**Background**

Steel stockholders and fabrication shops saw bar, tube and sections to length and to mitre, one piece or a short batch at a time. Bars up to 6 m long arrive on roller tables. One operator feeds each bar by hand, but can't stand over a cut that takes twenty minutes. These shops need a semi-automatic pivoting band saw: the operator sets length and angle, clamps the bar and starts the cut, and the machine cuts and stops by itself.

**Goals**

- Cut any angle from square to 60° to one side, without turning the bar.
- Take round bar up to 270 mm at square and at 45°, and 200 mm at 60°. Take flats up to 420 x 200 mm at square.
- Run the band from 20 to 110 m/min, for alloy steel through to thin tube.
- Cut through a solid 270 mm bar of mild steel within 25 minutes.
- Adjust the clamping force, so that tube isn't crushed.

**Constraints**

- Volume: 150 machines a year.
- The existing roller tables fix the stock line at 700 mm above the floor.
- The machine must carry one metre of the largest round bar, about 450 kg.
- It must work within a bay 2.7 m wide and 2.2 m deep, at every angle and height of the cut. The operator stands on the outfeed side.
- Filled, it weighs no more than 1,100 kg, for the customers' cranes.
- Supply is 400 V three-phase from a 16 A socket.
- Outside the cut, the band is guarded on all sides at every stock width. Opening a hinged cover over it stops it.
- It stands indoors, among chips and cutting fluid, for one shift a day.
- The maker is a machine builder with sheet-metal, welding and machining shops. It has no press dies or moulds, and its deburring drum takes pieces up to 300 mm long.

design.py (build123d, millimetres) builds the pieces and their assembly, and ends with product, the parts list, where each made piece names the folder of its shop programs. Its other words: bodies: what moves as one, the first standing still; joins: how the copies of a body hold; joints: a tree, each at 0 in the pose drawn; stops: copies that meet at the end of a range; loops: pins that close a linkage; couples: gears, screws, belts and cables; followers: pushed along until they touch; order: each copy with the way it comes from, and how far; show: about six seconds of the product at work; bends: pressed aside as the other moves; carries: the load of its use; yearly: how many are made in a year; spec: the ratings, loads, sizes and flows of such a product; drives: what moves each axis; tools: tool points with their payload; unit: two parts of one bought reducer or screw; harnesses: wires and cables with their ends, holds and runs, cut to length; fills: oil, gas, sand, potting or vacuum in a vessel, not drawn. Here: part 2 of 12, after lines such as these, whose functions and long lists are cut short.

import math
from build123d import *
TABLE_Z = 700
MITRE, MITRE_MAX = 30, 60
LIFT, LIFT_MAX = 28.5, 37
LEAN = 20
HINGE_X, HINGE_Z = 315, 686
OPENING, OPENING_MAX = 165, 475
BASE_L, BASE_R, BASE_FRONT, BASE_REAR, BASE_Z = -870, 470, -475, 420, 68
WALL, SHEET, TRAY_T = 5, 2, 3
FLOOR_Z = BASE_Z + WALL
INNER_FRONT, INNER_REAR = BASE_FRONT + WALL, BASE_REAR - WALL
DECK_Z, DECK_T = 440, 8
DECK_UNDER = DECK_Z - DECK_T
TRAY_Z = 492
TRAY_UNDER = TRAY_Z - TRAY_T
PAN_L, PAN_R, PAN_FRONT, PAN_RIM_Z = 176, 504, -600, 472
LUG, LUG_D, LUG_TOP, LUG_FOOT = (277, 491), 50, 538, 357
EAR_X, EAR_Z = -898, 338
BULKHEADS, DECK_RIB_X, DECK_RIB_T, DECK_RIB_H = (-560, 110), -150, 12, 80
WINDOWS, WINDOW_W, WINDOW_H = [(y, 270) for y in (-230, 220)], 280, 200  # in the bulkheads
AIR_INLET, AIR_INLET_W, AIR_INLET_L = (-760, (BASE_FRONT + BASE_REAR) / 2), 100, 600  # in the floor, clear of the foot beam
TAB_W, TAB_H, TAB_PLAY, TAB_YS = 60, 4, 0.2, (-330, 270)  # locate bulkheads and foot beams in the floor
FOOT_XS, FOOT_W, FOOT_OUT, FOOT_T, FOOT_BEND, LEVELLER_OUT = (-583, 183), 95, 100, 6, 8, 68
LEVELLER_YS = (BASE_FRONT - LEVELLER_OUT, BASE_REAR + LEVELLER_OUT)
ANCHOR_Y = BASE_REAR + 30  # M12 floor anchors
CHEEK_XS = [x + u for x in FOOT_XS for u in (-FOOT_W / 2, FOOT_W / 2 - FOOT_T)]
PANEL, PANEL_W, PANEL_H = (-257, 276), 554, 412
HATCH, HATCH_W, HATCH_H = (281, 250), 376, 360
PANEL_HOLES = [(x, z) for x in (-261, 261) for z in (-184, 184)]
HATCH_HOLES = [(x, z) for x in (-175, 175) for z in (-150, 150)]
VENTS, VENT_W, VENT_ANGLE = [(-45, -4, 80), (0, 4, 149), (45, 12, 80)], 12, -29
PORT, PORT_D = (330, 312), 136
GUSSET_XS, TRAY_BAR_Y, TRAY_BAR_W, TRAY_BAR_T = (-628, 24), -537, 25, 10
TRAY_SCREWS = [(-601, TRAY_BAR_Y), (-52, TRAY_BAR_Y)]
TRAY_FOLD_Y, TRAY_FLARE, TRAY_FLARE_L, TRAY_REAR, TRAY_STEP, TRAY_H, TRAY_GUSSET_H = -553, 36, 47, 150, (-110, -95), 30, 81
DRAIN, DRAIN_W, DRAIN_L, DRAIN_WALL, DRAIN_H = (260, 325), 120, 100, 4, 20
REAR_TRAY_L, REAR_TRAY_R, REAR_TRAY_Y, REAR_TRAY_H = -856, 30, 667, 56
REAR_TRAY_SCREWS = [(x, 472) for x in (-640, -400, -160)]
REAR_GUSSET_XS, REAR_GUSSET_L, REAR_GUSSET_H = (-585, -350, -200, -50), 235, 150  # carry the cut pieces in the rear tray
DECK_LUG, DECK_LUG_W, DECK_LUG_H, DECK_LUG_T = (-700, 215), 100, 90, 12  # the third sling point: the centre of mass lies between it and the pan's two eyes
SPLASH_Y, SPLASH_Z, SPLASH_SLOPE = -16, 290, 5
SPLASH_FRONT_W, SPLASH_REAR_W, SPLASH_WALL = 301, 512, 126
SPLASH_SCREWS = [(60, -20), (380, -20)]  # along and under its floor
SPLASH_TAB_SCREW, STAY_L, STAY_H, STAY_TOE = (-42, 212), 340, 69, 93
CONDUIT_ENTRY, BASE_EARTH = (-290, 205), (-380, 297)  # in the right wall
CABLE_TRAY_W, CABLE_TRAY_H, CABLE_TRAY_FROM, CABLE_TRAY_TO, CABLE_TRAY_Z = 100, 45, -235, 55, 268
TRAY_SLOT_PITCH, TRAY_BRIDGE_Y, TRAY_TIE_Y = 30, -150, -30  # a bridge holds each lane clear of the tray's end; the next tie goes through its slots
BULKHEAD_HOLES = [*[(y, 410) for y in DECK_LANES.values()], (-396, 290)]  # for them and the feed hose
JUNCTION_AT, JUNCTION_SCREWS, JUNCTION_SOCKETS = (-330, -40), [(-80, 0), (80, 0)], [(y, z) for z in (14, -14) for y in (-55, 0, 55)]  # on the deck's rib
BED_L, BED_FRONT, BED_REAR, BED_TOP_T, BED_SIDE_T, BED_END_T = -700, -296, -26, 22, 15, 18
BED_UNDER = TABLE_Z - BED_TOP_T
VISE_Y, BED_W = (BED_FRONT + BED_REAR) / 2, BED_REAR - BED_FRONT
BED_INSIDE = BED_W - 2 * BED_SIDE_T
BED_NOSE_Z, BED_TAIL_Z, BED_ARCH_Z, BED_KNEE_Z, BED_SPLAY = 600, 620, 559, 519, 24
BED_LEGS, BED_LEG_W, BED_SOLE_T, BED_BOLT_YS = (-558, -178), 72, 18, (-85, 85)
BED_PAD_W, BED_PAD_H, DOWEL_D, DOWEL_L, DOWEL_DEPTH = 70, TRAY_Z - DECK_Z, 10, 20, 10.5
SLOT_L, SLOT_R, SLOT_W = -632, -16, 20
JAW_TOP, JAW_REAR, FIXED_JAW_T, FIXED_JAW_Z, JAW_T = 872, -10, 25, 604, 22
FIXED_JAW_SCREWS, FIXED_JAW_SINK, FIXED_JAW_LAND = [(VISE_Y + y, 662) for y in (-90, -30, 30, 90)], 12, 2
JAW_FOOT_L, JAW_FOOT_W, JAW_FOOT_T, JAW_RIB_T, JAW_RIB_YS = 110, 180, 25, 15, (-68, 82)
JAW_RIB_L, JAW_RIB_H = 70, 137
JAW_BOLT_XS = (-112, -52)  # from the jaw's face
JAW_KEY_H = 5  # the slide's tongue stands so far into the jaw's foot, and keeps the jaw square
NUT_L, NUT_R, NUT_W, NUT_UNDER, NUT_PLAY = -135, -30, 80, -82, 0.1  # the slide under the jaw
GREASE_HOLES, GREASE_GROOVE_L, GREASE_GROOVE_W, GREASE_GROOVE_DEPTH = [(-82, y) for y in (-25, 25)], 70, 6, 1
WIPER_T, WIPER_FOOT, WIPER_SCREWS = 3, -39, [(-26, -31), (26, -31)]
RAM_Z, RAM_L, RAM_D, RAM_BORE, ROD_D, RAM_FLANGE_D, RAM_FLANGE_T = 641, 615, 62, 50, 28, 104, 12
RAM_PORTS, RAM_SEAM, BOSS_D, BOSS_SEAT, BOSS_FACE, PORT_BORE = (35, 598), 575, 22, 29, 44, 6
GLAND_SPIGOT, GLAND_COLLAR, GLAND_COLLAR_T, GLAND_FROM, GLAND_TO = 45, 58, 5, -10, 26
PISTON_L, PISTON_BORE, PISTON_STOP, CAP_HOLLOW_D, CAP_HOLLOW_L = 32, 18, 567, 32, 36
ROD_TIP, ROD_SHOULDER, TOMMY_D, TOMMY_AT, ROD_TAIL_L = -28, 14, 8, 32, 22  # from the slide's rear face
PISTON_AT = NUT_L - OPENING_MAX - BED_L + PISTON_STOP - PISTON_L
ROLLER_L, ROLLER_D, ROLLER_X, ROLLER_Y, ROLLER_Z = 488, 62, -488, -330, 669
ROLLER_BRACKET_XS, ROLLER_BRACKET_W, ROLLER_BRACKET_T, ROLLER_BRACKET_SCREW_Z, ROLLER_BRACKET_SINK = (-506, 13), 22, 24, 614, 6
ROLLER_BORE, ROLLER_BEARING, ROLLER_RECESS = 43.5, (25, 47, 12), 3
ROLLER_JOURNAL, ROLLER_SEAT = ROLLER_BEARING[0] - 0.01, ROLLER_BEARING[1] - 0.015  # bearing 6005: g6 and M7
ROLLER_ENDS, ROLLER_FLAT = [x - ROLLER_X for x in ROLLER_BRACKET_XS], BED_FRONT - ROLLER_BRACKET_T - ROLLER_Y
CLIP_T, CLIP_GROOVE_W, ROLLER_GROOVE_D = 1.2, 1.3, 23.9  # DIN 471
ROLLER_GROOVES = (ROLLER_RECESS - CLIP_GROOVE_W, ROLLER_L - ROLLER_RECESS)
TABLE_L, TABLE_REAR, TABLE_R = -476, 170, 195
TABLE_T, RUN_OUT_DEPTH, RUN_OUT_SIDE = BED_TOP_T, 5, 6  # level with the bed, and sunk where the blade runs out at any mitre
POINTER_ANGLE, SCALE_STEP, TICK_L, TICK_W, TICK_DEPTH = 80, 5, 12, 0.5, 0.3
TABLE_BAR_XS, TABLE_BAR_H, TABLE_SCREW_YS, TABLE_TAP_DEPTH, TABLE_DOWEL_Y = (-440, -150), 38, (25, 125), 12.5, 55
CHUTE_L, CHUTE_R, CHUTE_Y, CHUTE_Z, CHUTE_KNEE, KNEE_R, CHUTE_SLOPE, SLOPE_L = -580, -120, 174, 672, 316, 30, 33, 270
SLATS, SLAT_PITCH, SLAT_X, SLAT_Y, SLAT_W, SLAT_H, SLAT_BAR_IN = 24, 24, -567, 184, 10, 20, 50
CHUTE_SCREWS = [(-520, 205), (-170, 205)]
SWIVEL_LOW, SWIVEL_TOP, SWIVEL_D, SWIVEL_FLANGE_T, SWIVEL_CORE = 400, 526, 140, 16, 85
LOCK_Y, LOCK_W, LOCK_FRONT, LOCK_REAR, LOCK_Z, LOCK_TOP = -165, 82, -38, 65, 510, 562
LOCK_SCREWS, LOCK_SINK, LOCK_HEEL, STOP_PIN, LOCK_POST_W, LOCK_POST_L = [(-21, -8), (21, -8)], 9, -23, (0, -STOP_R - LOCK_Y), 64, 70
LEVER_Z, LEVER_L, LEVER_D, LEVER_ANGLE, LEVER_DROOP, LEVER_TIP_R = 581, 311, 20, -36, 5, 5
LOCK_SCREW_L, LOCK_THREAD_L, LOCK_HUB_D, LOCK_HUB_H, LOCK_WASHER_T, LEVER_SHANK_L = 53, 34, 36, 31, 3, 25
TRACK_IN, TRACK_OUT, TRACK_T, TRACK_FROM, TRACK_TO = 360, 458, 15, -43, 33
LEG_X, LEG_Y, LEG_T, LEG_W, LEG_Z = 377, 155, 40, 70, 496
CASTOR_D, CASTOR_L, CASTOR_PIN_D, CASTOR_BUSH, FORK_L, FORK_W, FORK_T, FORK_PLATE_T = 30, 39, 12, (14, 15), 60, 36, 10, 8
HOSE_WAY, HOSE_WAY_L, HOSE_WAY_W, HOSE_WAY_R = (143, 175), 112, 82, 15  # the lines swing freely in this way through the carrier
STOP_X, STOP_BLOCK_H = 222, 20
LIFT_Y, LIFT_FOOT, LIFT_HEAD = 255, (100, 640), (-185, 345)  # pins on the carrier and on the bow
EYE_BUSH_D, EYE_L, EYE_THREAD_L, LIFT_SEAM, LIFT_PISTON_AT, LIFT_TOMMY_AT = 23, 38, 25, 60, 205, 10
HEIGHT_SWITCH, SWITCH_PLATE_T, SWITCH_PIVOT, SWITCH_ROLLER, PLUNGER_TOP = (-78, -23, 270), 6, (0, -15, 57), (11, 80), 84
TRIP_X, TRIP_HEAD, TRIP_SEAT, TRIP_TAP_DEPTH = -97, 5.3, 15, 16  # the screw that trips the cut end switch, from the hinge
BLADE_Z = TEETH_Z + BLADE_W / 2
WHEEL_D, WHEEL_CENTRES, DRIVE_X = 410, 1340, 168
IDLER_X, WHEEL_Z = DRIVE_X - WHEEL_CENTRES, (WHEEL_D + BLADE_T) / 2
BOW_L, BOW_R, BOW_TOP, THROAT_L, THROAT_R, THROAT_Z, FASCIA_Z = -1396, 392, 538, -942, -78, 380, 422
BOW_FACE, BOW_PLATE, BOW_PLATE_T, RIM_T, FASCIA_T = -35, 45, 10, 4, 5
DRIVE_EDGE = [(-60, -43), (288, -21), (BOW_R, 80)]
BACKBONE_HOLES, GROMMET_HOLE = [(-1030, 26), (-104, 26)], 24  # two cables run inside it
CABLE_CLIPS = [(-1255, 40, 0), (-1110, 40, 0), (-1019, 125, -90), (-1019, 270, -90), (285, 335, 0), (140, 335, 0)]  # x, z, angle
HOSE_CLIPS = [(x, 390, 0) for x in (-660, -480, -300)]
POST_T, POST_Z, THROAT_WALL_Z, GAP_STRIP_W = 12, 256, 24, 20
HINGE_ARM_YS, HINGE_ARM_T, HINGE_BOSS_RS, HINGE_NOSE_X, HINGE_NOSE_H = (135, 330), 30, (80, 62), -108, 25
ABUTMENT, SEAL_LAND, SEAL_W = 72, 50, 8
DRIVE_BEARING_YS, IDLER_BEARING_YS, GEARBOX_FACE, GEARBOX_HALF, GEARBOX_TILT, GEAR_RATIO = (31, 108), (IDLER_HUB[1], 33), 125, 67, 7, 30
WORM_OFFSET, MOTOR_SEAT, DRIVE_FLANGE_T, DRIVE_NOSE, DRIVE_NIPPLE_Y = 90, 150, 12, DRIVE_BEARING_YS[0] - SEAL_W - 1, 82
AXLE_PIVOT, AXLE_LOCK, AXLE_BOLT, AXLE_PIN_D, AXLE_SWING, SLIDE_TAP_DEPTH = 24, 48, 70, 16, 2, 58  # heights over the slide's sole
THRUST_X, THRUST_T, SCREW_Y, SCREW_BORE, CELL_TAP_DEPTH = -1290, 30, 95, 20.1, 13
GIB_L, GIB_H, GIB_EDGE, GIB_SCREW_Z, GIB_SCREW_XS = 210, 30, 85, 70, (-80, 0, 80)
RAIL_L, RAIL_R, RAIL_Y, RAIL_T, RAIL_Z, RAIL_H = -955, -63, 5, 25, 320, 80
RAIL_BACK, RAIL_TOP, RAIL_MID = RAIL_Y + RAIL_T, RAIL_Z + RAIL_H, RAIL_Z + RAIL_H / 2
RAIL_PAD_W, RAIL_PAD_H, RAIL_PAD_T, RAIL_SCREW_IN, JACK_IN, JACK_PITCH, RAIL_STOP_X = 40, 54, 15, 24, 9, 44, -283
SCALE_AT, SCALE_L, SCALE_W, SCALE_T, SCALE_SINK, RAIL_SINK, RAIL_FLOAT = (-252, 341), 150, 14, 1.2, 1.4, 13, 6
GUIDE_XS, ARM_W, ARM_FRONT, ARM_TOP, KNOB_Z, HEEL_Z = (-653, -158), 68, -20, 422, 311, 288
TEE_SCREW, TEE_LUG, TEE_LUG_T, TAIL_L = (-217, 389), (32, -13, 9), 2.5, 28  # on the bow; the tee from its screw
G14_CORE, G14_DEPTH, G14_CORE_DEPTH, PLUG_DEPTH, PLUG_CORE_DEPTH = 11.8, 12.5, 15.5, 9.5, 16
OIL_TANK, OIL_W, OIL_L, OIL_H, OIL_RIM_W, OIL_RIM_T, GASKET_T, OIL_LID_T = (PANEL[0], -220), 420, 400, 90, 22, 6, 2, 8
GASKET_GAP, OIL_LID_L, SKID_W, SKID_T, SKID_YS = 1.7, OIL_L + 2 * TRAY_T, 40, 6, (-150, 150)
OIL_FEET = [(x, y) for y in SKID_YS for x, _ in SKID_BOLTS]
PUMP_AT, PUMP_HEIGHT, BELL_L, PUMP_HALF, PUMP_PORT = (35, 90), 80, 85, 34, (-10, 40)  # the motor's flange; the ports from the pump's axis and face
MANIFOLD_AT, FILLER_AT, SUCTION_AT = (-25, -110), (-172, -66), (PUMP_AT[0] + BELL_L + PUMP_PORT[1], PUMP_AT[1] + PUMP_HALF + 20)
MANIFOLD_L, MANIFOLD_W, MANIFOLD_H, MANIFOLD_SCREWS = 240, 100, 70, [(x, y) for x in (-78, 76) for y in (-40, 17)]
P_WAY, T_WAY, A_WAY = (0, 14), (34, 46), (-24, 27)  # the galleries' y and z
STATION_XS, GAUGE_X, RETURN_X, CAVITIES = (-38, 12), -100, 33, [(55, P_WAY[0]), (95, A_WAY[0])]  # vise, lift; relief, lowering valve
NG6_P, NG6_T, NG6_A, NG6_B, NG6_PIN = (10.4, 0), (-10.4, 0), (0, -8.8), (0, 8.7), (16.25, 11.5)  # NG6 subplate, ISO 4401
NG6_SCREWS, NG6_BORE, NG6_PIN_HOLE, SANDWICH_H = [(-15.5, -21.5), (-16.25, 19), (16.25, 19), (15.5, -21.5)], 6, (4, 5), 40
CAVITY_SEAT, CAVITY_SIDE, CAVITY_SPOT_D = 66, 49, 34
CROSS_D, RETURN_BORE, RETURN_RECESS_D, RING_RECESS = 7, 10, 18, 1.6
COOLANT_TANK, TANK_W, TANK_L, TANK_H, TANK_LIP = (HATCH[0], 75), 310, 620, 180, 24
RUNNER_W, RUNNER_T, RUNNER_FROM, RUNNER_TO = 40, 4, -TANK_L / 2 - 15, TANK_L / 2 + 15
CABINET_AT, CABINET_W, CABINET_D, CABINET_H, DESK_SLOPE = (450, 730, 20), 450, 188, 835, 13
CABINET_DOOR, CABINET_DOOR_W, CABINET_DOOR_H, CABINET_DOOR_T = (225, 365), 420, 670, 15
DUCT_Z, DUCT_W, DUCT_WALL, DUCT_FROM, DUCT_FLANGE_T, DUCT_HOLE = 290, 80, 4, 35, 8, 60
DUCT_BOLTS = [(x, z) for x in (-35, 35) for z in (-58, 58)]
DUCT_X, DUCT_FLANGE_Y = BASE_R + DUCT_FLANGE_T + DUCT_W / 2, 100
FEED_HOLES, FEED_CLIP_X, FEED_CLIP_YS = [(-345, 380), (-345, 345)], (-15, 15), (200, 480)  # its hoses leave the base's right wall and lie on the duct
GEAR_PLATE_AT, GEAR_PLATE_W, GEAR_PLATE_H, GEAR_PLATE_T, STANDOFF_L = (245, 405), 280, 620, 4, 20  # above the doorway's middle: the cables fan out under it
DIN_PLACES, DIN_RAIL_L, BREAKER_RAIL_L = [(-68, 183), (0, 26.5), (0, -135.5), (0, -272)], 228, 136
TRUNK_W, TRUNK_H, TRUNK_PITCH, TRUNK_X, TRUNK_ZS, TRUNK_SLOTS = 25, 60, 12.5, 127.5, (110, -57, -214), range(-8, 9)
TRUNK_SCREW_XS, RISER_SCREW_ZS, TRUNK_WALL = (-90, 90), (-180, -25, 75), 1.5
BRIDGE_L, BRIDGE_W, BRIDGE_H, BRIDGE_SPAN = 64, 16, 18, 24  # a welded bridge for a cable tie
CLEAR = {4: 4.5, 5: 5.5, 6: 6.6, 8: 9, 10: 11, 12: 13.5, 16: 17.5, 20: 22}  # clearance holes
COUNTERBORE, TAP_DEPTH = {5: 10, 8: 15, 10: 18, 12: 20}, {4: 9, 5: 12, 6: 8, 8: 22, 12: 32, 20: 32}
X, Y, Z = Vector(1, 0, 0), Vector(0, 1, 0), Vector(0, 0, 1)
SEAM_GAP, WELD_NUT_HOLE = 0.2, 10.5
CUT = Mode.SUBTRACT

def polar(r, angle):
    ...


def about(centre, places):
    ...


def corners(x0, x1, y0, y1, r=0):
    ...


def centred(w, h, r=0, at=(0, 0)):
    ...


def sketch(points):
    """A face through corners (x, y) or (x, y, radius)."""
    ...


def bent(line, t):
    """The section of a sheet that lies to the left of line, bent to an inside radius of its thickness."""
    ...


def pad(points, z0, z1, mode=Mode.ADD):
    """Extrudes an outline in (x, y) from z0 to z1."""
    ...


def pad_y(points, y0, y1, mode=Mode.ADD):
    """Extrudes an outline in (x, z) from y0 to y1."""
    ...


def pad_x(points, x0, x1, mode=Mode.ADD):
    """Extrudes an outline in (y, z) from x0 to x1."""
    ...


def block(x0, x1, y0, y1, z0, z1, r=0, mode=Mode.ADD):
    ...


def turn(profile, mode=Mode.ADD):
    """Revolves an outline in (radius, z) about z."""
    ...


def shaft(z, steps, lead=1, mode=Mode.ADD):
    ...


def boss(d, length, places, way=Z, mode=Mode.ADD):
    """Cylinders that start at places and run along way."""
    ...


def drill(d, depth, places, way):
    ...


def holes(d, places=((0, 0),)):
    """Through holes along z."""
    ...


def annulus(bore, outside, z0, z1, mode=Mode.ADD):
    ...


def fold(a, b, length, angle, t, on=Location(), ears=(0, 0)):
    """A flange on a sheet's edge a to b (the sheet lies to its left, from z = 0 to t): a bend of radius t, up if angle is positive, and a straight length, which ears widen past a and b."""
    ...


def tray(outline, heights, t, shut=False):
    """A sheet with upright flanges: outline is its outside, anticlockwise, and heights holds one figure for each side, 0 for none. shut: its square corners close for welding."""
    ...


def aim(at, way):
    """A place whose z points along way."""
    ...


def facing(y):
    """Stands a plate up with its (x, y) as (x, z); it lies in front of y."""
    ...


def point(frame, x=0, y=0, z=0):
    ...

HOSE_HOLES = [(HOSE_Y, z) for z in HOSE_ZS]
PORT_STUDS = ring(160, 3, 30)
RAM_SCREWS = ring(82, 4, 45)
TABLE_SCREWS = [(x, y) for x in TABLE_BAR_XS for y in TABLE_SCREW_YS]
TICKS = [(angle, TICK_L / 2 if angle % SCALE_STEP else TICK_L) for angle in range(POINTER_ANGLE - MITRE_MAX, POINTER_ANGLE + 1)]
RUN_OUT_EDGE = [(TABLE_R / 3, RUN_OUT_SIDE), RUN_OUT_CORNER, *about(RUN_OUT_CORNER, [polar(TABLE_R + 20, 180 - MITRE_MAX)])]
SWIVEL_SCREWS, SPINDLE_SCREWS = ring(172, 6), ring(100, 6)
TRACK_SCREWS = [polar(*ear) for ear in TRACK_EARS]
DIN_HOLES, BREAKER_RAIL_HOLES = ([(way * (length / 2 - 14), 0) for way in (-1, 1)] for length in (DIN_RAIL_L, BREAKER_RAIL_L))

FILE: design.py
DIN_SCREWS = about(DIN_PLACES[0], BREAKER_RAIL_HOLES) + [p for place in DIN_PLACES[1:] for p in about(place, DIN_HOLES)]
TRUNK_SCREWS = [(x, z) for z in TRUNK_ZS for x in TRUNK_SCREW_XS] + [(x, z) for x in (-TRUNK_X, TRUNK_X) for z in RISER_SCREW_ZS]

# The manifold's drillings: mouth, way in, diameter, depth
PORTS = {  # G1/4 ports
    "pump": ((MANIFOLD_L / 2, *P_WAY), -X, G14_CORE, MANIFOLD_L / 2 + 2), "pump end": ((-MANIFOLD_L / 2, *P_WAY), X, G14_CORE, MANIFOLD_L / 2 + 2),
    "feed return": ((MANIFOLD_L / 2, *T_WAY), -X, G14_CORE, MANIFOLD_L / 2 + 2), "tank end": ((-MANIFOLD_L / 2, *T_WAY), X, G14_CORE, MANIFOLD_L / 2 + 2),
    "vise shut": ((-MANIFOLD_L / 2, *A_WAY), X, G14_CORE, MANIFOLD_L / 2 + STATION_XS[0] + 5), "lift up": ((MANIFOLD_L / 2, *A_WAY), -X, G14_CORE, MANIFOLD_L / 2 - STATION_XS[1] + 5),
    "vise open": ((STATION_XS[0], MANIFOLD_W / 2, A_WAY[1]), -Y, CROSS_D, MANIFOLD_W / 2 - 5), "lift down": ((STATION_XS[1], MANIFOLD_W / 2, A_WAY[1]), -Y, CROSS_D, MANIFOLD_W / 2 - 5),
    "switch": ((STATION_XS[0], -MANIFOLD_W / 2, A_WAY[1]), Y, CROSS_D, MANIFOLD_W / 2 - 5), "feed": ((CAVITIES[1][0], -MANIFOLD_W / 2, CAVITY_SIDE), Y, NG6_BORE, MANIFOLD_W / 2 + A_WAY[0]),
    "gauge": ((GAUGE_X, P_WAY[0], MANIFOLD_H), -Z, NG6_BORE, MANIFOLD_H - P_WAY[1])}
CROSSINGS = [  # plugged M8 x 1
    *[((x + NG6_T[0], MANIFOLD_W / 2, T_WAY[1]), -Y, CROSS_D, MANIFOLD_W / 2 + 4) for x in STATION_XS],
    ((CAVITIES[0][0], MANIFOLD_W / 2, CAVITY_SIDE), -Y, NG6_BORE, MANIFOLD_W / 2), ((STATION_XS[1], -MANIFOLD_W / 2, A_WAY[1]), Y, CROSS_D, MANIFOLD_W / 2 - 5)]
RISERS = [((x + u, v, MANIFOLD_H), -Z, NG6_BORE, MANIFOLD_H - z) for (u, v), (_, z) in ((NG6_P, P_WAY), (NG6_T, T_WAY), (NG6_A, A_WAY), (NG6_B, A_WAY)) for x in STATION_XS]
VALVE_SCREWS, VALVE_PINS = ([p for x in STATION_XS for p in about((x, 0), pattern)] for pattern in (NG6_SCREWS, [NG6_PIN]))
RAIL_SCREWS = [(RAIL_L + RAIL_SCREW_IN, RAIL_MID), (RAIL_R - RAIL_SCREW_IN, RAIL_MID)]
RAIL_SLOTS, RAIL_RECESSES = ([centred(d, d + RAIL_FLOAT, d / 2, p) for p in RAIL_SCREWS] for d in (CLEAR[12], COUNTERBORE[12]))  # level the rail to the table
JACK_SCREWS = [(x, RAIL_MID + z * JACK_PITCH / 2) for x in (RAIL_L + JACK_IN, RAIL_R - JACK_IN) for z in (-1, 1)]
CLIP_SCREWS = [*(p[:2] for p in CABLE_CLIPS + HOSE_CLIPS), TEE_SCREW]
FEED_CLIP_SCREWS = [(x, y, DUCT_W / 2) for x in FEED_CLIP_X for y in FEED_CLIP_YS]
LIMIT_HOLES, LIMIT_FLOAT = [(-10, 12), (10, 12)], 4  # small limit switch, 20 apart
LIFT_PORTS = [(-Y, 105), (X, 283)]
RAIL_TICKS, RAIL_TICK_L = range(-70, 71, 10), 8
GIB_SCREWS = [(x, way * GIB_SCREW_Z) for way in (1, -1) for x in GIB_SCREW_XS]
AXLE_POCKET = centred(SEAL_LAND + 2 * AXLE_SWING, SEAL_LAND + 0.1, SEAL_LAND / 2 + 0.05)
HOSE_WAY_OUTLINE = centred(HOSE_WAY_L, HOSE_WAY_W, HOSE_WAY_R, HOSE_WAY)
SCALE_POCKET = centred(SCALE_L + 0.4, SCALE_W + 0.4, 3.2, SCALE_AT)
POINTER_SCREW = polar(TABLE_R + 20, POINTER_ANGLE)
BOW_STOP = (STOP_X, HINGE_ARM_YS[0] + HINGE_ARM_T / 2)
LOW_SWITCH = (HINGE_X + TRIP_X, HINGE_ARM_YS[1], HINGE_Z + 2 - PLUNGER_TOP)  # pressed in by 2 at the stop
MOUTH_TOP = Vector(THROAT_R, 0, THROAT_WALL_Z - 1.2)  # the mouth plate's corners meet throat wall and drive rim
MOUTH_SPAN = MOUTH_TOP - Vector(DRIVE_EDGE[0][0], 0, DRIVE_EDGE[0][1] + RIM_T + 0.1)

CARRIER = Rot(0, 0, -MITRE)
UPRIGHT = CARRIER * Pos(HINGE_X, 0, HINGE_Z) * Rot(0, LIFT, 0)
LEANING = Pos(0, 0, BLADE_Z) * Rot(-LEAN, 0, 0)
BOW = UPRIGHT * LEANING
DRIVE, IDLER = (BOW * aim((x, 0, WHEEL_Z), Y) for x in (DRIVE_X, IDLER_X))
GEARBOX = BOW * Pos(DRIVE_X, GEARBOX_FACE + GEARBOX_HALF, WHEEL_Z) * Rot(0, -GEARBOX_TILT, 0)
DRIVE_HOUSING = DRIVE * Rot(0, 0, -GEARBOX_TILT)
MOTOR = GEARBOX * Pos(WORM_OFFSET, 0, MOTOR_SEAT)
TENSIONER = BOW * aim((0, SCREW_Y, WHEEL_Z), -X)
ARMS = [UPRIGHT * Pos(x, 0, 0) for x in GUIDE_XS]
HEADS = [ARMS[0], ARMS[1] * Rot(0, 0, 180)]  # their x points toward the cut
SHORTEST_SPAN, LIFT_SPAN, LONGEST_SPAN = (point(Pos(HINGE_X - LIFT_FOOT[0], 0, HINGE_Z - LIFT_FOOT[1]) * Rot(0, angle, 0), LIFT_HEAD[0], 0, LIFT_HEAD[1]) for angle in (0, LIFT, LIFT_MAX))
LIFTER = CARRIER * Pos(LIFT_FOOT[0], LIFT_Y, LIFT_FOOT[1]) * Rot(0, LIFT_SPAN.get_angle(Z), 0)
CASTOR = CARRIER * Pos(LEG_X, LEG_Y, DECK_Z + TRACK_T + CASTOR_D / 2) * Rot(0, 0, math.degrees(math.atan2(LEG_Y, LEG_X)))
CASTOR_LOCK = aim((FORK_W / 2, 0, FORK_T / 2), X)  # in each cheek
LOCK = Pos(0, LOCK_Y, 0)
LOCK_SCREW = LOCK * Pos(0, 0, LOCK_TOP + LOCK_WASHER_T) * Rot(0, 0, LEVER_ANGLE)
LEVER_SOCKET = Pos(0, 0, LEVER_Z - LOCK_SCREW.position.Z) * Rot(0, 90 + LEVER_DROOP, 0) * Pos(0, 0, LOCK_HUB_D / 2)
LEVER_PIN = aim((0, -LOCK_HUB_D / 2, -LOCK_HUB_D / 2), Y)
JAW = Pos(-OPENING, VISE_Y, TABLE_Z)
RAM = Plane(origin=(BED_L, VISE_Y, RAM_Z), x_dir=-Y, z_dir=-X).location  # its y is up
ROLLER = aim((ROLLER_X, ROLLER_Y, ROLLER_Z), X)
SLOPE = Pos(0, CHUTE_KNEE, CHUTE_Z) * Rot(-CHUTE_SLOPE, 0, 0)
SLAT_END = [tuple(point(SLOPE, 0, SLOPE_L, z))[1:] for z in (-SLAT_H, 0)]
SLAT_BARS = [Pos(0, SLAT_Y + SLAT_BAR_IN, CHUTE_Z - SLAT_H), SLOPE * Pos(0, SLOPE_L - SLAT_BAR_IN, -SLAT_H)]
SPLASH = Pos(BASE_L, SPLASH_Y, SPLASH_Z) * Rot(SPLASH_SLOPE, 0, 0)
SIDE_CHUTE_BOLTS = [tuple(point(SPLASH, 0, *p))[1:] for p in SPLASH_SCREWS] + [SPLASH_TAB_SCREW]
OIL = Pos(*OIL_TANK, FLOOR_Z + SKID_T)
OIL_TOP = OIL * Pos(0, 0, OIL_H + OIL_RIM_T + GASKET_GAP + OIL_LID_T)
PUMP = OIL_TOP * aim((*PUMP_AT, PUMP_HEIGHT), X)
MANIFOLD = OIL_TOP * Pos(*MANIFOLD_AT)
SUMP = Pos(*COOLANT_TANK, FLOOR_Z + RUNNER_T)
CABINET = Pos(*CABINET_AT)
DESK = CABINET * Pos(0, 0, CABINET_H) * Rot(-DESK_SLOPE, 0, 0)
GEAR_PLATE = CABINET * Plane(origin=(GEAR_PLATE_AT[0], SHEET + STANDOFF_L + GEAR_PLATE_T, GEAR_PLATE_AT[1]), x_dir=-X, z_dir=Y).location
CABINET_PIN = (CABINET_DOOR[0] - CABINET_DOOR_W / 2 - 7, CABINET_D + CABINET_DOOR_T - 2)


def upright(y, z):
    """A spot of the leaning section, in the upright one."""
    spot = point(LEANING, 0, y, z)
    return spot.Y, spot.Z


def leaning(y, z):
    """A spot of the upright section, in the leaning one."""
    spot = point(LEANING.inverse(), 0, y, z)
    return spot.Y, spot.Z


# ======== Base
def make_front_wall():
    with BuildPart() as wall:
        pad([(BASE_L, BASE_Z), (BASE_R, BASE_Z), (BASE_R, DECK_UNDER), (PAN_L, DECK_UNDER), (PAN_L, TRAY_UNDER), (BASE_L, TRAY_UNDER)], 0, WALL)
        block(PANEL[0] - PANEL_W / 2 + 30, PANEL[0] + PANEL_W / 2 - 30, FLOOR_Z + 6, DECK_UNDER - 4, 0, WALL, 5, CUT)  # the power pack's way out
        holes(5, about(PANEL, PANEL_HOLES))
        holes(PORT_D, [PORT])
    return wall.part


def make_rear_wall():
    with BuildPart() as wall:
        pad([(BASE_L, BASE_Z), (BASE_R, BASE_Z), (BASE_R, DECK_UNDER), (PAN_R, DECK_UNDER), (PAN_R, PAN_RIM_Z), (LUG_FOOT, PAN_RIM_Z, 10), (LUG[0] + 20, LUG_TOP, 35),
             (LUG[0] - 30, LUG_TOP, 35), (PAN_L, TRAY_Z, 10), (EAR_X, TRAY_Z, 15), (EAR_X, EAR_Z), (BASE_L, EAR_Z)], 0, WALL)
        block(HATCH[0] - TANK_W / 2 - 6, HATCH[0] + TANK_W / 2 + 6, FLOOR_Z + RUNNER_T - 1, DECK_UNDER - 8, 0, WALL, 3, CUT)  # the coolant tank's way out
        holes(LUG_D, [LUG])
        holes(5, about(HATCH, HATCH_HOLES) + REAR_TRAY_SCREWS)
    return wall.part


def make_left_wall():
    with BuildPart() as wall:
        block(INNER_FRONT, INNER_REAR, BASE_Z, TRAY_UNDER, 0, WALL)
        holes(24, HOSE_HOLES)
        holes(WELD_NUT_HOLE, SIDE_CHUTE_BOLTS)
    return wall.part


def make_right_wall():
    with BuildPart() as wall:
        block(INNER_FRONT, INNER_REAR, BASE_Z, DECK_UNDER, 0, WALL)
        holes(DUCT_HOLE, [(DUCT_FLANGE_Y, DUCT_Z)])
        holes(50.5, [CONDUIT_ENTRY])
        holes(GROMMET_HOLE, FEED_HOLES)
        holes(WELD_NUT_HOLE, about((DUCT_FLANGE_Y, DUCT_Z), DUCT_BOLTS))
    return wall.part


def make_base_floor():
    with BuildPart() as floor:
        block(BASE_L + WALL, BASE_R - WALL, INNER_FRONT, INNER_REAR, 0, WALL)
        pad(centred(AIR_INLET_W, AIR_INLET_L, AIR_INLET_W / 2, AIR_INLET), 0, WALL, CUT)
        for x, t in [*((x, WALL) for x in BULKHEADS), *((x, FOOT_T) for x in CHEEK_XS)]:
            for y in TAB_YS:
                pad(centred(t + TAB_PLAY, TAB_W + TAB_PLAY, 0, (x + t / 2, y)), 0, WALL, CUT)
        holes(WELD_NUT_HOLE, about(OIL_TANK, OIL_FEET))
    return floor.part


def make_bulkhead():
    with BuildPart() as bulkhead:
        block(INNER_FRONT, INNER_REAR, FLOOR_Z, DECK_UNDER, 0, WALL)
        for y in TAB_YS:
            block(y - TAB_W / 2, y + TAB_W / 2, FLOOR_Z - TAB_H, FLOOR_Z, 0, WALL)
        for place in WINDOWS:
            pad(centred(WINDOW_W, WINDOW_H, 40, place), 0, WALL, CUT)
        holes(GROMMET_HOLE, BULKHEAD_HOLES)
    return bulkhead.part


def make_deck():
    with BuildPart() as deck:
        pad([(BASE_L + WALL, INNER_FRONT), (PAN_L, INNER_FRONT), (PAN_L, PAN_FRONT + WALL), (PAN_R - WALL, PAN_FRONT + WALL), (PAN_R - WALL, INNER_REAR), (BASE_L + WALL, INNER_REAR)], 0, DECK_T)
        pad(centred(DRAIN_W + 2 * SEAM_GAP, DRAIN_L + 2 * SEAM_GAP, 2 * DRAIN_WALL, DRAIN), 0, DECK_T, CUT)
        holes(SWIVEL_D + 0.5)
        holes(8, SWIVEL_SCREWS + TRACK_SCREWS + CHUTE_SCREWS)
    return deck.part


def make_deck_rib():
    with BuildPart() as rib:
        block(INNER_FRONT, INNER_REAR, -DECK_RIB_H, 0, 0, DECK_RIB_T)
        holes(5, about(JUNCTION_AT, JUNCTION_SCREWS))
    return rib.part


def make_drain_lip():
    """Keeps the coolant from creeping along under the deck."""
    with BuildPart() as lip:
        pad(centred(DRAIN_W, DRAIN_L, 2 * DRAIN_WALL), -DRAIN_H, 0)
        pad(centred(DRAIN_W - 2 * DRAIN_WALL, DRAIN_L - 2 * DRAIN_WALL, DRAIN_WALL), -DRAIN_H, 0, CUT)
    return lip.part


def make_tank_runner():
    with BuildPart() as runner:
        pad_y([(0, 0), (RUNNER_W, 0), (RUNNER_W, RUNNER_T), (RUNNER_T, RUNNER_T), (RUNNER_T, RUNNER_W), (0, RUNNER_W)], RUNNER_FROM, RUNNER_TO)
    return runner.part


def make_tank_stop():
    with BuildPart() as stop:
        block(-50, 50, -10, 0, 0, 30)
    return stop.part


def make_cable_tray():
    with BuildPart() as channel:
        pad_y(bent([(-CABLE_TRAY_W, CABLE_TRAY_H), (-CABLE_TRAY_W, 0), (0, 0), (0, CABLE_TRAY_H)], SHEET), CABLE_TRAY_FROM, CABLE_TRAY_TO)
        with BuildSketch():
            with Locations((-CABLE_TRAY_W / 2, (CABLE_TRAY_FROM + CABLE_TRAY_TO) / 2)), GridLocations(TRAY_SLOT_PITCH, 60, 3, 5):
                SlotOverall(25, 7, rotation=90)
        extrude(amount=SHEET, mode=CUT)
    return channel.part


def make_tie_bridge():
    side = [(BRIDGE_SPAN / 2, BRIDGE_H - SHEET), (BRIDGE_SPAN / 2, 0), (BRIDGE_L / 2, 0)]
    with BuildPart() as bridge:
        pad_y(bent([(-x, z) for x, z in side[::-1]] + side, SHEET), -BRIDGE_W / 2, BRIDGE_W / 2)
    return bridge.part


def make_pan_front():
    with BuildPart() as plate:
        pad([(PAN_L - WALL, DECK_UNDER), (PAN_R, DECK_UNDER), (PAN_R, PAN_RIM_Z), (LUG_FOOT, PAN_RIM_Z, 10), (LUG[0] + 20, LUG_TOP, 35), (PAN_L - WALL, LUG_TOP - 13)], 0, WALL)
        holes(LUG_D, [LUG])
    return plate.part


def make_pan_side():
    front = PAN_FRONT + WALL
    rise = (TRAY_FOLD_Y - 3 - front) * math.tan(math.radians(TRAY_FLARE))
    with BuildPart() as plate:
        pad([(front, DECK_UNDER), (BASE_FRONT, DECK_UNDER), (BASE_FRONT, TRAY_UNDER), (TRAY_FOLD_Y - 3, TRAY_UNDER), (front, TRAY_UNDER + rise)], 0, WALL)
    return plate.part


def make_pan_rim():
    with BuildPart() as rim:
        block(PAN_FRONT + WALL, INNER_REAR, DECK_UNDER, PAN_RIM_Z, 0, WALL)
    return rim.part


def make_foot_beam():
    """A folded channel whose cheeks run out toward the levelling bolts."""
    half, r = FOOT_W / 2, FOOT_BEND + FOOT_T
    cheek = [(half, 0, r), (half, BASE_Z), (half - FOOT_T, BASE_Z), (half - FOOT_T, FOOT_T, FOOT_BEND)]
    with BuildPart() as beam:
        pad_y([*cheek, *((-x, *rest) for x, *rest in cheek[::-1])], BASE_FRONT - FOOT_OUT, BASE_REAR + FOOT_OUT)
        for wall, toe in ((BASE_FRONT, BASE_FRONT - FOOT_OUT), (BASE_REAR, BASE_REAR + FOOT_OUT)):
            pad_x([(wall, BASE_Z), (toe, r + 1), (toe, BASE_Z)], -half, half, CUT)
        for x in (-half, half - FOOT_T):
            for y in TAB_YS:
                block(x, x + FOOT_T, y - TAB_W / 2, y + TAB_W / 2, BASE_Z, BASE_Z + TAB_H)
        holes(CLEAR[16], [(0, y) for y in LEVELLER_YS])
        holes(CLEAR[12], [(0, ANCHOR_Y)])
    return beam.part


def make_tray_gusset():
    top, tip = TRAY_UNDER - TRAY_BAR_T, TRAY_BAR_Y - TRAY_BAR_W / 2
    with BuildPart() as gusset:
        pad([(BASE_FRONT, top - TRAY_GUSSET_H), (BASE_FRONT, top), (tip, top), (tip, top - 6)], 0, WALL)
    return gusset.part


def make_rear_gusset():
    top, tip = TRAY_Z + TRAY_T, BASE_REAR + REAR_GUSSET_L
    with BuildPart() as gusset:
        pad([(BASE_REAR, top - REAR_GUSSET_H), (tip, top - 15, 10), (tip, top), (BASE_REAR, top)], 0, WALL)
    return gusset.part


def make_deck_lug():
    half = DECK_LUG_W / 2
    with BuildPart() as lug:
        pad([(-half, 0), (half, 0), (half, DECK_LUG_H, 45), (-half, DECK_LUG_H, 45)], 0, DECK_LUG_T)
        holes(LUG_D, [(0, DECK_LUG_H / 2)])
    return lug.part


def make_tray_bar():
    with BuildPart() as bar:
        block(GUSSET_XS[0] - 10, PAN_L - WALL, -TRAY_BAR_W / 2, TRAY_BAR_W / 2, 0, TRAY_BAR_T)
        holes(8, [(x, 0) for x, _ in TRAY_SCREWS])
    return bar.part


def make_bed_pad():
    with BuildPart() as seat:
        pad(centred(BED_PAD_W, BED_W), 0, BED_PAD_H)
        drill(12, TAP_DEPTH[12], [(0, y, BED_PAD_H) for y in BED_BOLT_YS], -Z)
        drill(DOWEL_D, DOWEL_DEPTH, [(0, 0, BED_PAD_H)], -Z)
    return seat.part

def make_lock_post():
    """Its top is faced to suit, so that the lower jaw just touches the disc."""
    with BuildPart() as post:
        pad(centred(LOCK_POST_W, LOCK_POST_L), 0, LOCK_Z - DECK_Z)
        drill(8, TAP_DEPTH[8], [(*p, LOCK_Z - DECK_Z) for p in LOCK_SCREWS], -Z)
    return post.part


def make_access_panel():
    with BuildPart() as panel:
        pad(centred(PANEL_W, PANEL_H, 3), 0, SHEET)
        with BuildSketch():
            for x, z, length in VENTS:
                with Locations((x, z)):
                    SlotOverall(length, VENT_W, rotation=VENT_ANGLE)
        extrude(amount=SHEET, mode=CUT)
        holes(CLEAR[5], PANEL_HOLES)
    return panel.part


def make_tank_hatch():
    with BuildPart() as hatch:
        pad(centred(HATCH_W, HATCH_H, 3), 0, SHEET)
        holes(CLEAR[5], HATCH_HOLES)
    return hatch.part


def make_port_cover():
    with BuildPart() as cover:
        boss(PORT_D + 48, SHEET, [(0, 0, 0)])
        holes(CLEAR[8], PORT_STUDS)
    return cover.part


def make_drain_screen():
    """Lies on the drain's lip, under the deck's face; it lifts out by its finger hole, to sweep chips into the box."""
    with BuildPart() as screen:
        pad(centred(DRAIN_W - 1, DRAIN_L - 1, 2 * DRAIN_WALL), 0, SHEET)
        with BuildSketch():
            with GridLocations(66, 0, 2, 1), GridLocations(10, 0, 4, 1):
                SlotOverall(DRAIN_L - 20, 4, rotation=90)
        extrude(amount=SHEET, mode=CUT)
        holes(20)
    return screen.part


def make_drip_tray():
    left, rear, (step_x, step_y), high = BASE_L + 4, TRAY_REAR, TRAY_STEP, TRAY_H
    with BuildPart() as drip:
        pad([(left, TRAY_FOLD_Y), (PAN_L, TRAY_FOLD_Y), (PAN_L, step_y, 5), (step_x, step_y, 20), (step_x, rear, 5), (left, rear)], 0, TRAY_T)
        for x in BED_LEGS:
            pad(centred(BED_LEG_W + 2, BED_W + 2, 1, (x, VISE_Y)), 0, TRAY_T, CUT)
        pad(centred(LOCK_POST_W + 2, LOCK_POST_L + 2, 1, (0, LOCK_Y)), 0, TRAY_T, CUT)
        holes(CLEAR[8], TRAY_SCREWS)
        fold((left + 1, TRAY_FOLD_Y), (PAN_L, TRAY_FOLD_Y), TRAY_FLARE_L, TRAY_FLARE, TRAY_T, ears=(1 + TRAY_T - SEAM_GAP, 0))
        fold((left, rear), (left, TRAY_FOLD_Y + 1), high - 2 * TRAY_T, 90, TRAY_T)
        pad_x([(TRAY_FOLD_Y + 1, 2 * TRAY_T), (TRAY_FOLD_Y + 1, high), *((TRAY_FOLD_Y - z / math.tan(math.radians(TRAY_FLARE)), z) for z in (high, 2 * TRAY_T + 3)),
               (TRAY_FOLD_Y, 2 * TRAY_T)], left - 2 * TRAY_T, left - TRAY_T)
    return drip.part


def make_rear_tray():
    with BuildPart() as drip:
        tray(corners(REAR_TRAY_L, REAR_TRAY_R, INNER_REAR - TRAY_T, REAR_TRAY_Y), [-38, REAR_TRAY_H, REAR_TRAY_H, REAR_TRAY_H], TRAY_T, shut=True)
        drill(CLEAR[5], TRAY_T, [(x, INNER_REAR, z - TRAY_Z - TRAY_T) for x, z in REAR_TRAY_SCREWS], -Y)
    return drip.part


def make_side_chute():
    """Catches what drips from the idler's housing."""
    slope, right = math.radians(SPLASH_SLOPE), -2 * SHEET
    length = (BASE_REAR - SPLASH_Y - SHEET + 2 * SHEET * math.sin(slope)) / math.cos(slope)
    lip_y = SPLASH_Y + SHEET * math.sin(slope) - SHEET
    level = SPLASH.inverse()
    with BuildPart() as chute:
        pad([(-SPLASH_FRONT_W, 0), (right, 0), (right, length), (-SPLASH_REAR_W, length)], 0, SHEET)
        fold((-SPLASH_FRONT_W, 0), (right, 0), SPLASH_WALL, SPLASH_SLOPE - 90, SHEET)
        fold((right, length), (-SPLASH_REAR_W, length), SPLASH_WALL, 90 - SPLASH_SLOPE, SHEET)
        fold((right, 20), (right, length - 10), 34, -90, SHEET)
        fold((BASE_L + right, SPLASH_TAB_SCREW[1] - 40), (BASE_L + right, SPLASH_TAB_SCREW[1] + 40), 36, 90, SHEET, level * facing(lip_y))
        slant = [(BASE_L - SPLASH_REAR_W, 340), (BASE_L - SPLASH_REAR_W + 66, 470), (BASE_L - SPLASH_REAR_W, 470)]
        extrude(level * facing(BASE_REAR) * sketch(slant), 2 * SHEET, both=True, mode=CUT)
        drill(CLEAR[8], SHEET, [(0, *p) for p in SPLASH_SCREWS] + [point(level, BASE_L, *SPLASH_TAB_SCREW)], -X)
    return chute.part


def make_chute_stay():
    with BuildPart() as stay:
        pad([(-STAY_L, 0), (-STAY_L - 13, -STAY_H - 3), (-STAY_L - 11, -STAY_TOE), (-STAY_L - 7, -STAY_TOE), (-STAY_L - 5, -STAY_H), (-2 * SHEET, -STAY_H), (-2 * SHEET, 0)], 0, SHEET)
    return stay.part


# ======== Vise
def make_bed_top():
    with BuildPart() as top:
        block(BED_L, 0, -BED_W / 2, BED_W / 2, 0, BED_TOP_T)
        block(SLOT_L, SLOT_R, -SLOT_W / 2, SLOT_W / 2, 0, BED_TOP_T, SLOT_W / 2, CUT)
    return top.part


def bed_side():
    (a, b), (c, d) = ((x - BED_LEG_W / 2, x + BED_LEG_W / 2) for x in BED_LEGS)
    knee, splay = BED_KNEE_Z, BED_SPLAY
    pad([(BED_L, BED_UNDER), (BED_L, BED_NOSE_Z), (a, TRAY_Z), (b, TRAY_Z), (b, knee, 10), (b + splay, BED_ARCH_Z, 10), (c - splay, BED_ARCH_Z, 10), (c, knee, 10),
         (c, TRAY_Z), (d, TRAY_Z), (d, BED_TAIL_Z, 5), (0, BED_TAIL_Z), (0, BED_UNDER)], 0, BED_SIDE_T)


def make_bed_front():
    with BuildPart() as plate:
        bed_side()
        holes(8, [(ROLLER_BRACKET_XS[0], z) for z in (ROLLER_BRACKET_SCREW_Z, ROLLER_Z)])
    return plate.part


def make_bed_rear():
    with BuildPart() as plate:
        bed_side()
    return plate.part


def make_bed_nose():
    with BuildPart() as plate:
        block(-BED_INSIDE / 2, BED_INSIDE / 2, BED_NOSE_Z - RAM_Z, BED_UNDER - RAM_Z, 0, BED_END_T)
        holes(GLAND_SPIGOT)
        holes(8, RAM_SCREWS)
    return plate.part


def make_bed_tail():
    with BuildPart() as plate:
        block(VISE_Y - BED_INSIDE / 2, VISE_Y + BED_INSIDE / 2, BED_TAIL_Z, BED_UNDER, 0, BED_END_T)
        holes(12, FIXED_JAW_SCREWS)
    return plate.part


def make_bed_sole():
    with BuildPart() as sole:
        pad(centred(BED_LEG_W, BED_INSIDE), 0, BED_SOLE_T)
        holes(CLEAR[12], [(0, y) for y in BED_BOLT_YS])
        drill(DOWEL_D, DOWEL_DEPTH, [(0, 0, 0)], Z)
    return sole.part


def make_table_bar():
    with BuildPart() as bar:
        block(-15, 15, BED_REAR, TABLE_REAR - 20, 0, TABLE_BAR_H)
        holes(CLEAR[8], [(0, y) for y in TABLE_SCREW_YS])
        drill(DOWEL_D, DOWEL_DEPTH, [(0, TABLE_DOWEL_Y, TABLE_BAR_H)], -Z)
    return bar.part


def make_cutting_table():
    """Takes the cut piece; its round edge carries the mitre scale, beside the work's way."""
    with BuildPart() as table:
        boss(2 * TABLE_R, TABLE_T, [(0, 0, 0)])
        pad([(0, JAW_REAR + 2), polar(2 * TABLE_R, TICKS[0][0] - SCALE_STEP), (-TABLE_R, 2 * TABLE_R), (-TABLE_R, 0)], 0, TABLE_T, Mode.INTERSECT)
        block(TABLE_L, 0, BED_REAR, TABLE_REAR, 0, TABLE_T)
        pad([*RUN_OUT_EDGE, (TABLE_L, TABLE_R), (TABLE_L, BED_REAR), (RUN_OUT_EDGE[0][0], BED_REAR)], TABLE_T - RUN_OUT_DEPTH, TABLE_T, CUT)
        with BuildSketch(Plane.XY.offset(TABLE_T)):
            for angle, length in TICKS:
                with Locations(polar(TABLE_R, angle)):
                    Rectangle(2 * length, TICK_W, rotation=angle)
        extrude(amount=-TICK_DEPTH, mode=CUT)
        drill(8, TABLE_TAP_DEPTH, [(*p, 0) for p in TABLE_SCREWS], Z)
        drill(DOWEL_D, DOWEL_DEPTH, [(x, TABLE_DOWEL_Y, 0) for x in TABLE_BAR_XS], Z)
        with Locations(*[(x, TABLE_DOWEL_Y, DOWEL_DEPTH + 1.5) for x in TABLE_BAR_XS]):
            Cone(DOWEL_D / 2, 0, 3, mode=CUT)
    return table.part


def make_fixed_jaw():
    """Its rear edge is bevelled for the blade at full mitre."""
    bevel = (FIXED_JAW_T - FIXED_JAW_LAND) * math.tan(math.radians(MITRE_MAX))
    with BuildPart() as jaw:
        pad([(0, BED_FRONT), (FIXED_JAW_T, BED_FRONT), (FIXED_JAW_T, JAW_REAR - bevel), (FIXED_JAW_LAND, JAW_REAR), (0, JAW_REAR)], FIXED_JAW_Z - TABLE_Z, JAW_TOP - TABLE_Z)
        seats = [(FIXED_JAW_T, y, z - TABLE_Z) for y, z in FIXED_JAW_SCREWS]
        drill(CLEAR[12], FIXED_JAW_T, seats, -X)
        drill(COUNTERBORE[12], FIXED_JAW_SINK, seats, -X)
        drill(8, TAP_DEPTH[8], [(ROLLER_BRACKET_XS[1], BED_FRONT, z - TABLE_Z) for z in (ROLLER_BRACKET_SCREW_Z, ROLLER_Z)], Y)
    return jaw.part


def make_moving_jaw():
    with BuildPart() as jaw:
        block(BED_FRONT + 2 - VISE_Y, JAW_REAR - VISE_Y, 0, JAW_TOP - TABLE_Z, 0, JAW_T)
    return jaw.part


def make_jaw_foot():
    with BuildPart() as foot:
        block(-JAW_T - JAW_FOOT_L, -JAW_T, -JAW_FOOT_W / 2, JAW_FOOT_W / 2, 0, JAW_FOOT_T)
        block(-JAW_T - JAW_FOOT_L, -JAW_T, -SLOT_W / 2, SLOT_W / 2, 0, JAW_KEY_H, mode=CUT)
        holes(CLEAR[12], [(x, 0) for x in JAW_BOLT_XS])
    return foot.part


def make_jaw_rib():
    with BuildPart() as rib:
        pad([(0, 0), (0, JAW_RIB_H), (-8, JAW_RIB_H), (-JAW_RIB_L, 5), (-JAW_RIB_L, 0)], 0, JAW_RIB_T)
    return rib.part


def make_vise_slide():
    """Runs under the bed's top, its tongue in the slot; a nipple greases each of its two ways."""
    way, tongue = -BED_TOP_T - NUT_PLAY, SLOT_W - NUT_PLAY
    with BuildPart() as slide:
        block(NUT_L, NUT_R, -NUT_W / 2, NUT_W / 2, NUT_UNDER, way)
        block(NUT_L, NUT_R, -tongue / 2, tongue / 2, way, JAW_KEY_H)
        drill(12, TAP_DEPTH[12], [(x, 0, JAW_KEY_H) for x in JAW_BOLT_XS], -Z)
        drill(20, TAP_DEPTH[20], [(NUT_L, 0, RAM_Z - TABLE_Z)], X)
        with BuildSketch(Plane.XY.offset(way)):
            with Locations(*GREASE_HOLES):
                SlotCenterToCenter(GREASE_GROOVE_L, GREASE_GROOVE_W)
        extrude(amount=-GREASE_GROOVE_DEPTH, mode=CUT)
        holes(5, GREASE_HOLES)
        drill(6, TAP_DEPTH[6], [(*p, NUT_UNDER) for p in GREASE_HOLES], Z)
        for x, inward in ((NUT_L, X), (NUT_R, -X)):
            drill(4, TAP_DEPTH[4], [(x, *p) for p in WIPER_SCREWS], inward)
    return slide.part


def slide_end(stand_off, t):
    """The slide's section, standing off the bed's slot and underside."""
    half, way = SLOT_W / 2 - stand_off, -BED_TOP_T - stand_off
    side = [(NUT_W / 2, WIPER_FOOT, 2), (NUT_W / 2, way), (half, way), (half, -1)]
    pad([*side, *((-x, *rest) for x, *rest in side[::-1])], 0, t)
    holes(CLEAR[4], WIPER_SCREWS)


def make_slide_wiper():
    with BuildPart() as wiper:
        slide_end(-0.2, WIPER_T)
    return wiper.part


def make_wiper_plate():
    with BuildPart() as plate:
        slide_end(2, SHEET)
    return plate.part


def make_roller():
    seat, deep, r = ROLLER_SEAT / 2, ROLLER_RECESS + ROLLER_BEARING[2], ROLLER_D / 2
    end = [(ROLLER_BORE / 2, deep), (seat, deep), (seat, 1), (seat + 0.5, 0), (r - 1, 0), (r, 1)]
    with BuildPart() as roller:
        turn([*end, *((radius, ROLLER_L - z) for radius, z in end[::-1])])
    return roller.part


def make_roller_shaft():
    d, half = ROLLER_BEARING[0], ROLLER_BRACKET_W / 2
    with BuildPart() as axle:
        shaft(ROLLER_ENDS[0] - half, [(ROLLER_JOURNAL, ROLLER_ENDS[1] + half)])
        for z in ROLLER_GROOVES:
            annulus(ROLLER_GROOVE_D, d, z, z + CLIP_GROOVE_W, CUT)
        for z in ROLLER_ENDS:
            for x in (ROLLER_FLAT, -ROLLER_FLAT - 5):
                block(x, x + 5, -d, d, z - half - 0.5, z + half + 0.5, mode=CUT)
        drill(CLEAR[8], d, [(-d / 2, 0, z) for z in ROLLER_ENDS], X)
    return axle.part


def make_roller_bracket():
    low, half = ROLLER_BRACKET_SCREW_Z - ROLLER_Z, ROLLER_BRACKET_W / 2
    with BuildPart() as bracket:
        block(-half, half, low - 12, half, 0, ROLLER_BRACKET_T)
        holes(CLEAR[8], [(0, 0), (0, low)])
        drill(COUNTERBORE[8], ROLLER_BRACKET_SINK, [(0, low, ROLLER_BRACKET_T)], -Z)
    return bracket.part


def make_chute_side():
    (end, top), floor = SLAT_END[1], TRAY_Z + 2 * TRAY_T
    with BuildPart() as plate:
        pad([(CHUTE_Y, floor), (end, floor), (end, top), (CHUTE_KNEE, CHUTE_Z, KNEE_R), (CHUTE_Y, CHUTE_Z)], 0, WALL)
        for bar in SLAT_BARS:
            pad([tuple(point(bar, 0, y, z))[1:] for y, z, _ in centred(SLAT_H + SEAM_GAP, SLAT_W + SEAM_GAP, 0, (0, -SLAT_W / 2))], 0, WALL, CUT)
    return plate.part


def make_chute_apron():
    with BuildPart() as apron:
        pad_x(bent([(0, CHUTE_Z - DECK_Z - 3), (0, 0), (50, 0)], TRAY_T), CHUTE_L, CHUTE_R)
        holes(CLEAR[8], [(x, y - CHUTE_Y) for x, y in CHUTE_SCREWS])
    return apron.part


def make_slat_bar():
    """Runs through the sides and on over the carrier, up to the line of the fixed jaw."""
    with BuildPart() as bar:
        block(CHUTE_L - WALL, SLAT_X + (SLATS - 1) * SLAT_PITCH + SLAT_W, -SLAT_H / 2, SLAT_H / 2, -SLAT_W, 0)
    return bar.part


def make_slat():
    """Level behind the table; its slope passes under the bow's drain hose at every mitre."""
    low, crook = CHUTE_Z - SLAT_H, CHUTE_KNEE - SLAT_H * math.tan(math.radians(CHUTE_SLOPE / 2))
    with BuildPart() as slat:
        pad([(SLAT_Y, low), (crook, low, KNEE_R - SLAT_H), *SLAT_END, (CHUTE_KNEE, CHUTE_Z, KNEE_R), (SLAT_Y, CHUTE_Z)], 0, SLAT_W)
    return slat.part


# ======== Vise cylinder, 50/28 x 475; z runs outward from the bed's nose
BARREL_MOUTH, WELD_BEVEL, CAP_SPIGOT = [(RAM_BORE + 3, GLAND_COLLAR_T), (RAM_BORE, GLAND_COLLAR_T + 4)], 2, RAM_BORE - 0.1  # profiles are (diameter, z)
GLAND_STEPS, PISTON_D, PISTON_RECESS_D = [(GLAND_SPIGOT - 0.05, 0), (GLAND_COLLAR - 0.2, GLAND_COLLAR_T), (RAM_BORE - 0.06, GLAND_TO)], RAM_BORE - 0.08, PISTON_BORE + 5
ROD_GROUND_D = ROD_D - 0.1
VISE_ROD, LIFT_ROD = (ROD_TIP, ROD_SHOULDER, PISTON_AT, TOMMY_AT), (-EYE_THREAD_L, 0, LIFT_PISTON_AT, LIFT_TOMMY_AT)


def radii(profile):
    return [(d / 2, z) for d, z in profile]


def port_seat(z, way=-Y):
    drill(BOSS_D, RAM_D / 2, [way * BOSS_SEAT + Z * z], way)
    drill(PORT_BORE, BOSS_SEAT, [(0, 0, z)], way)
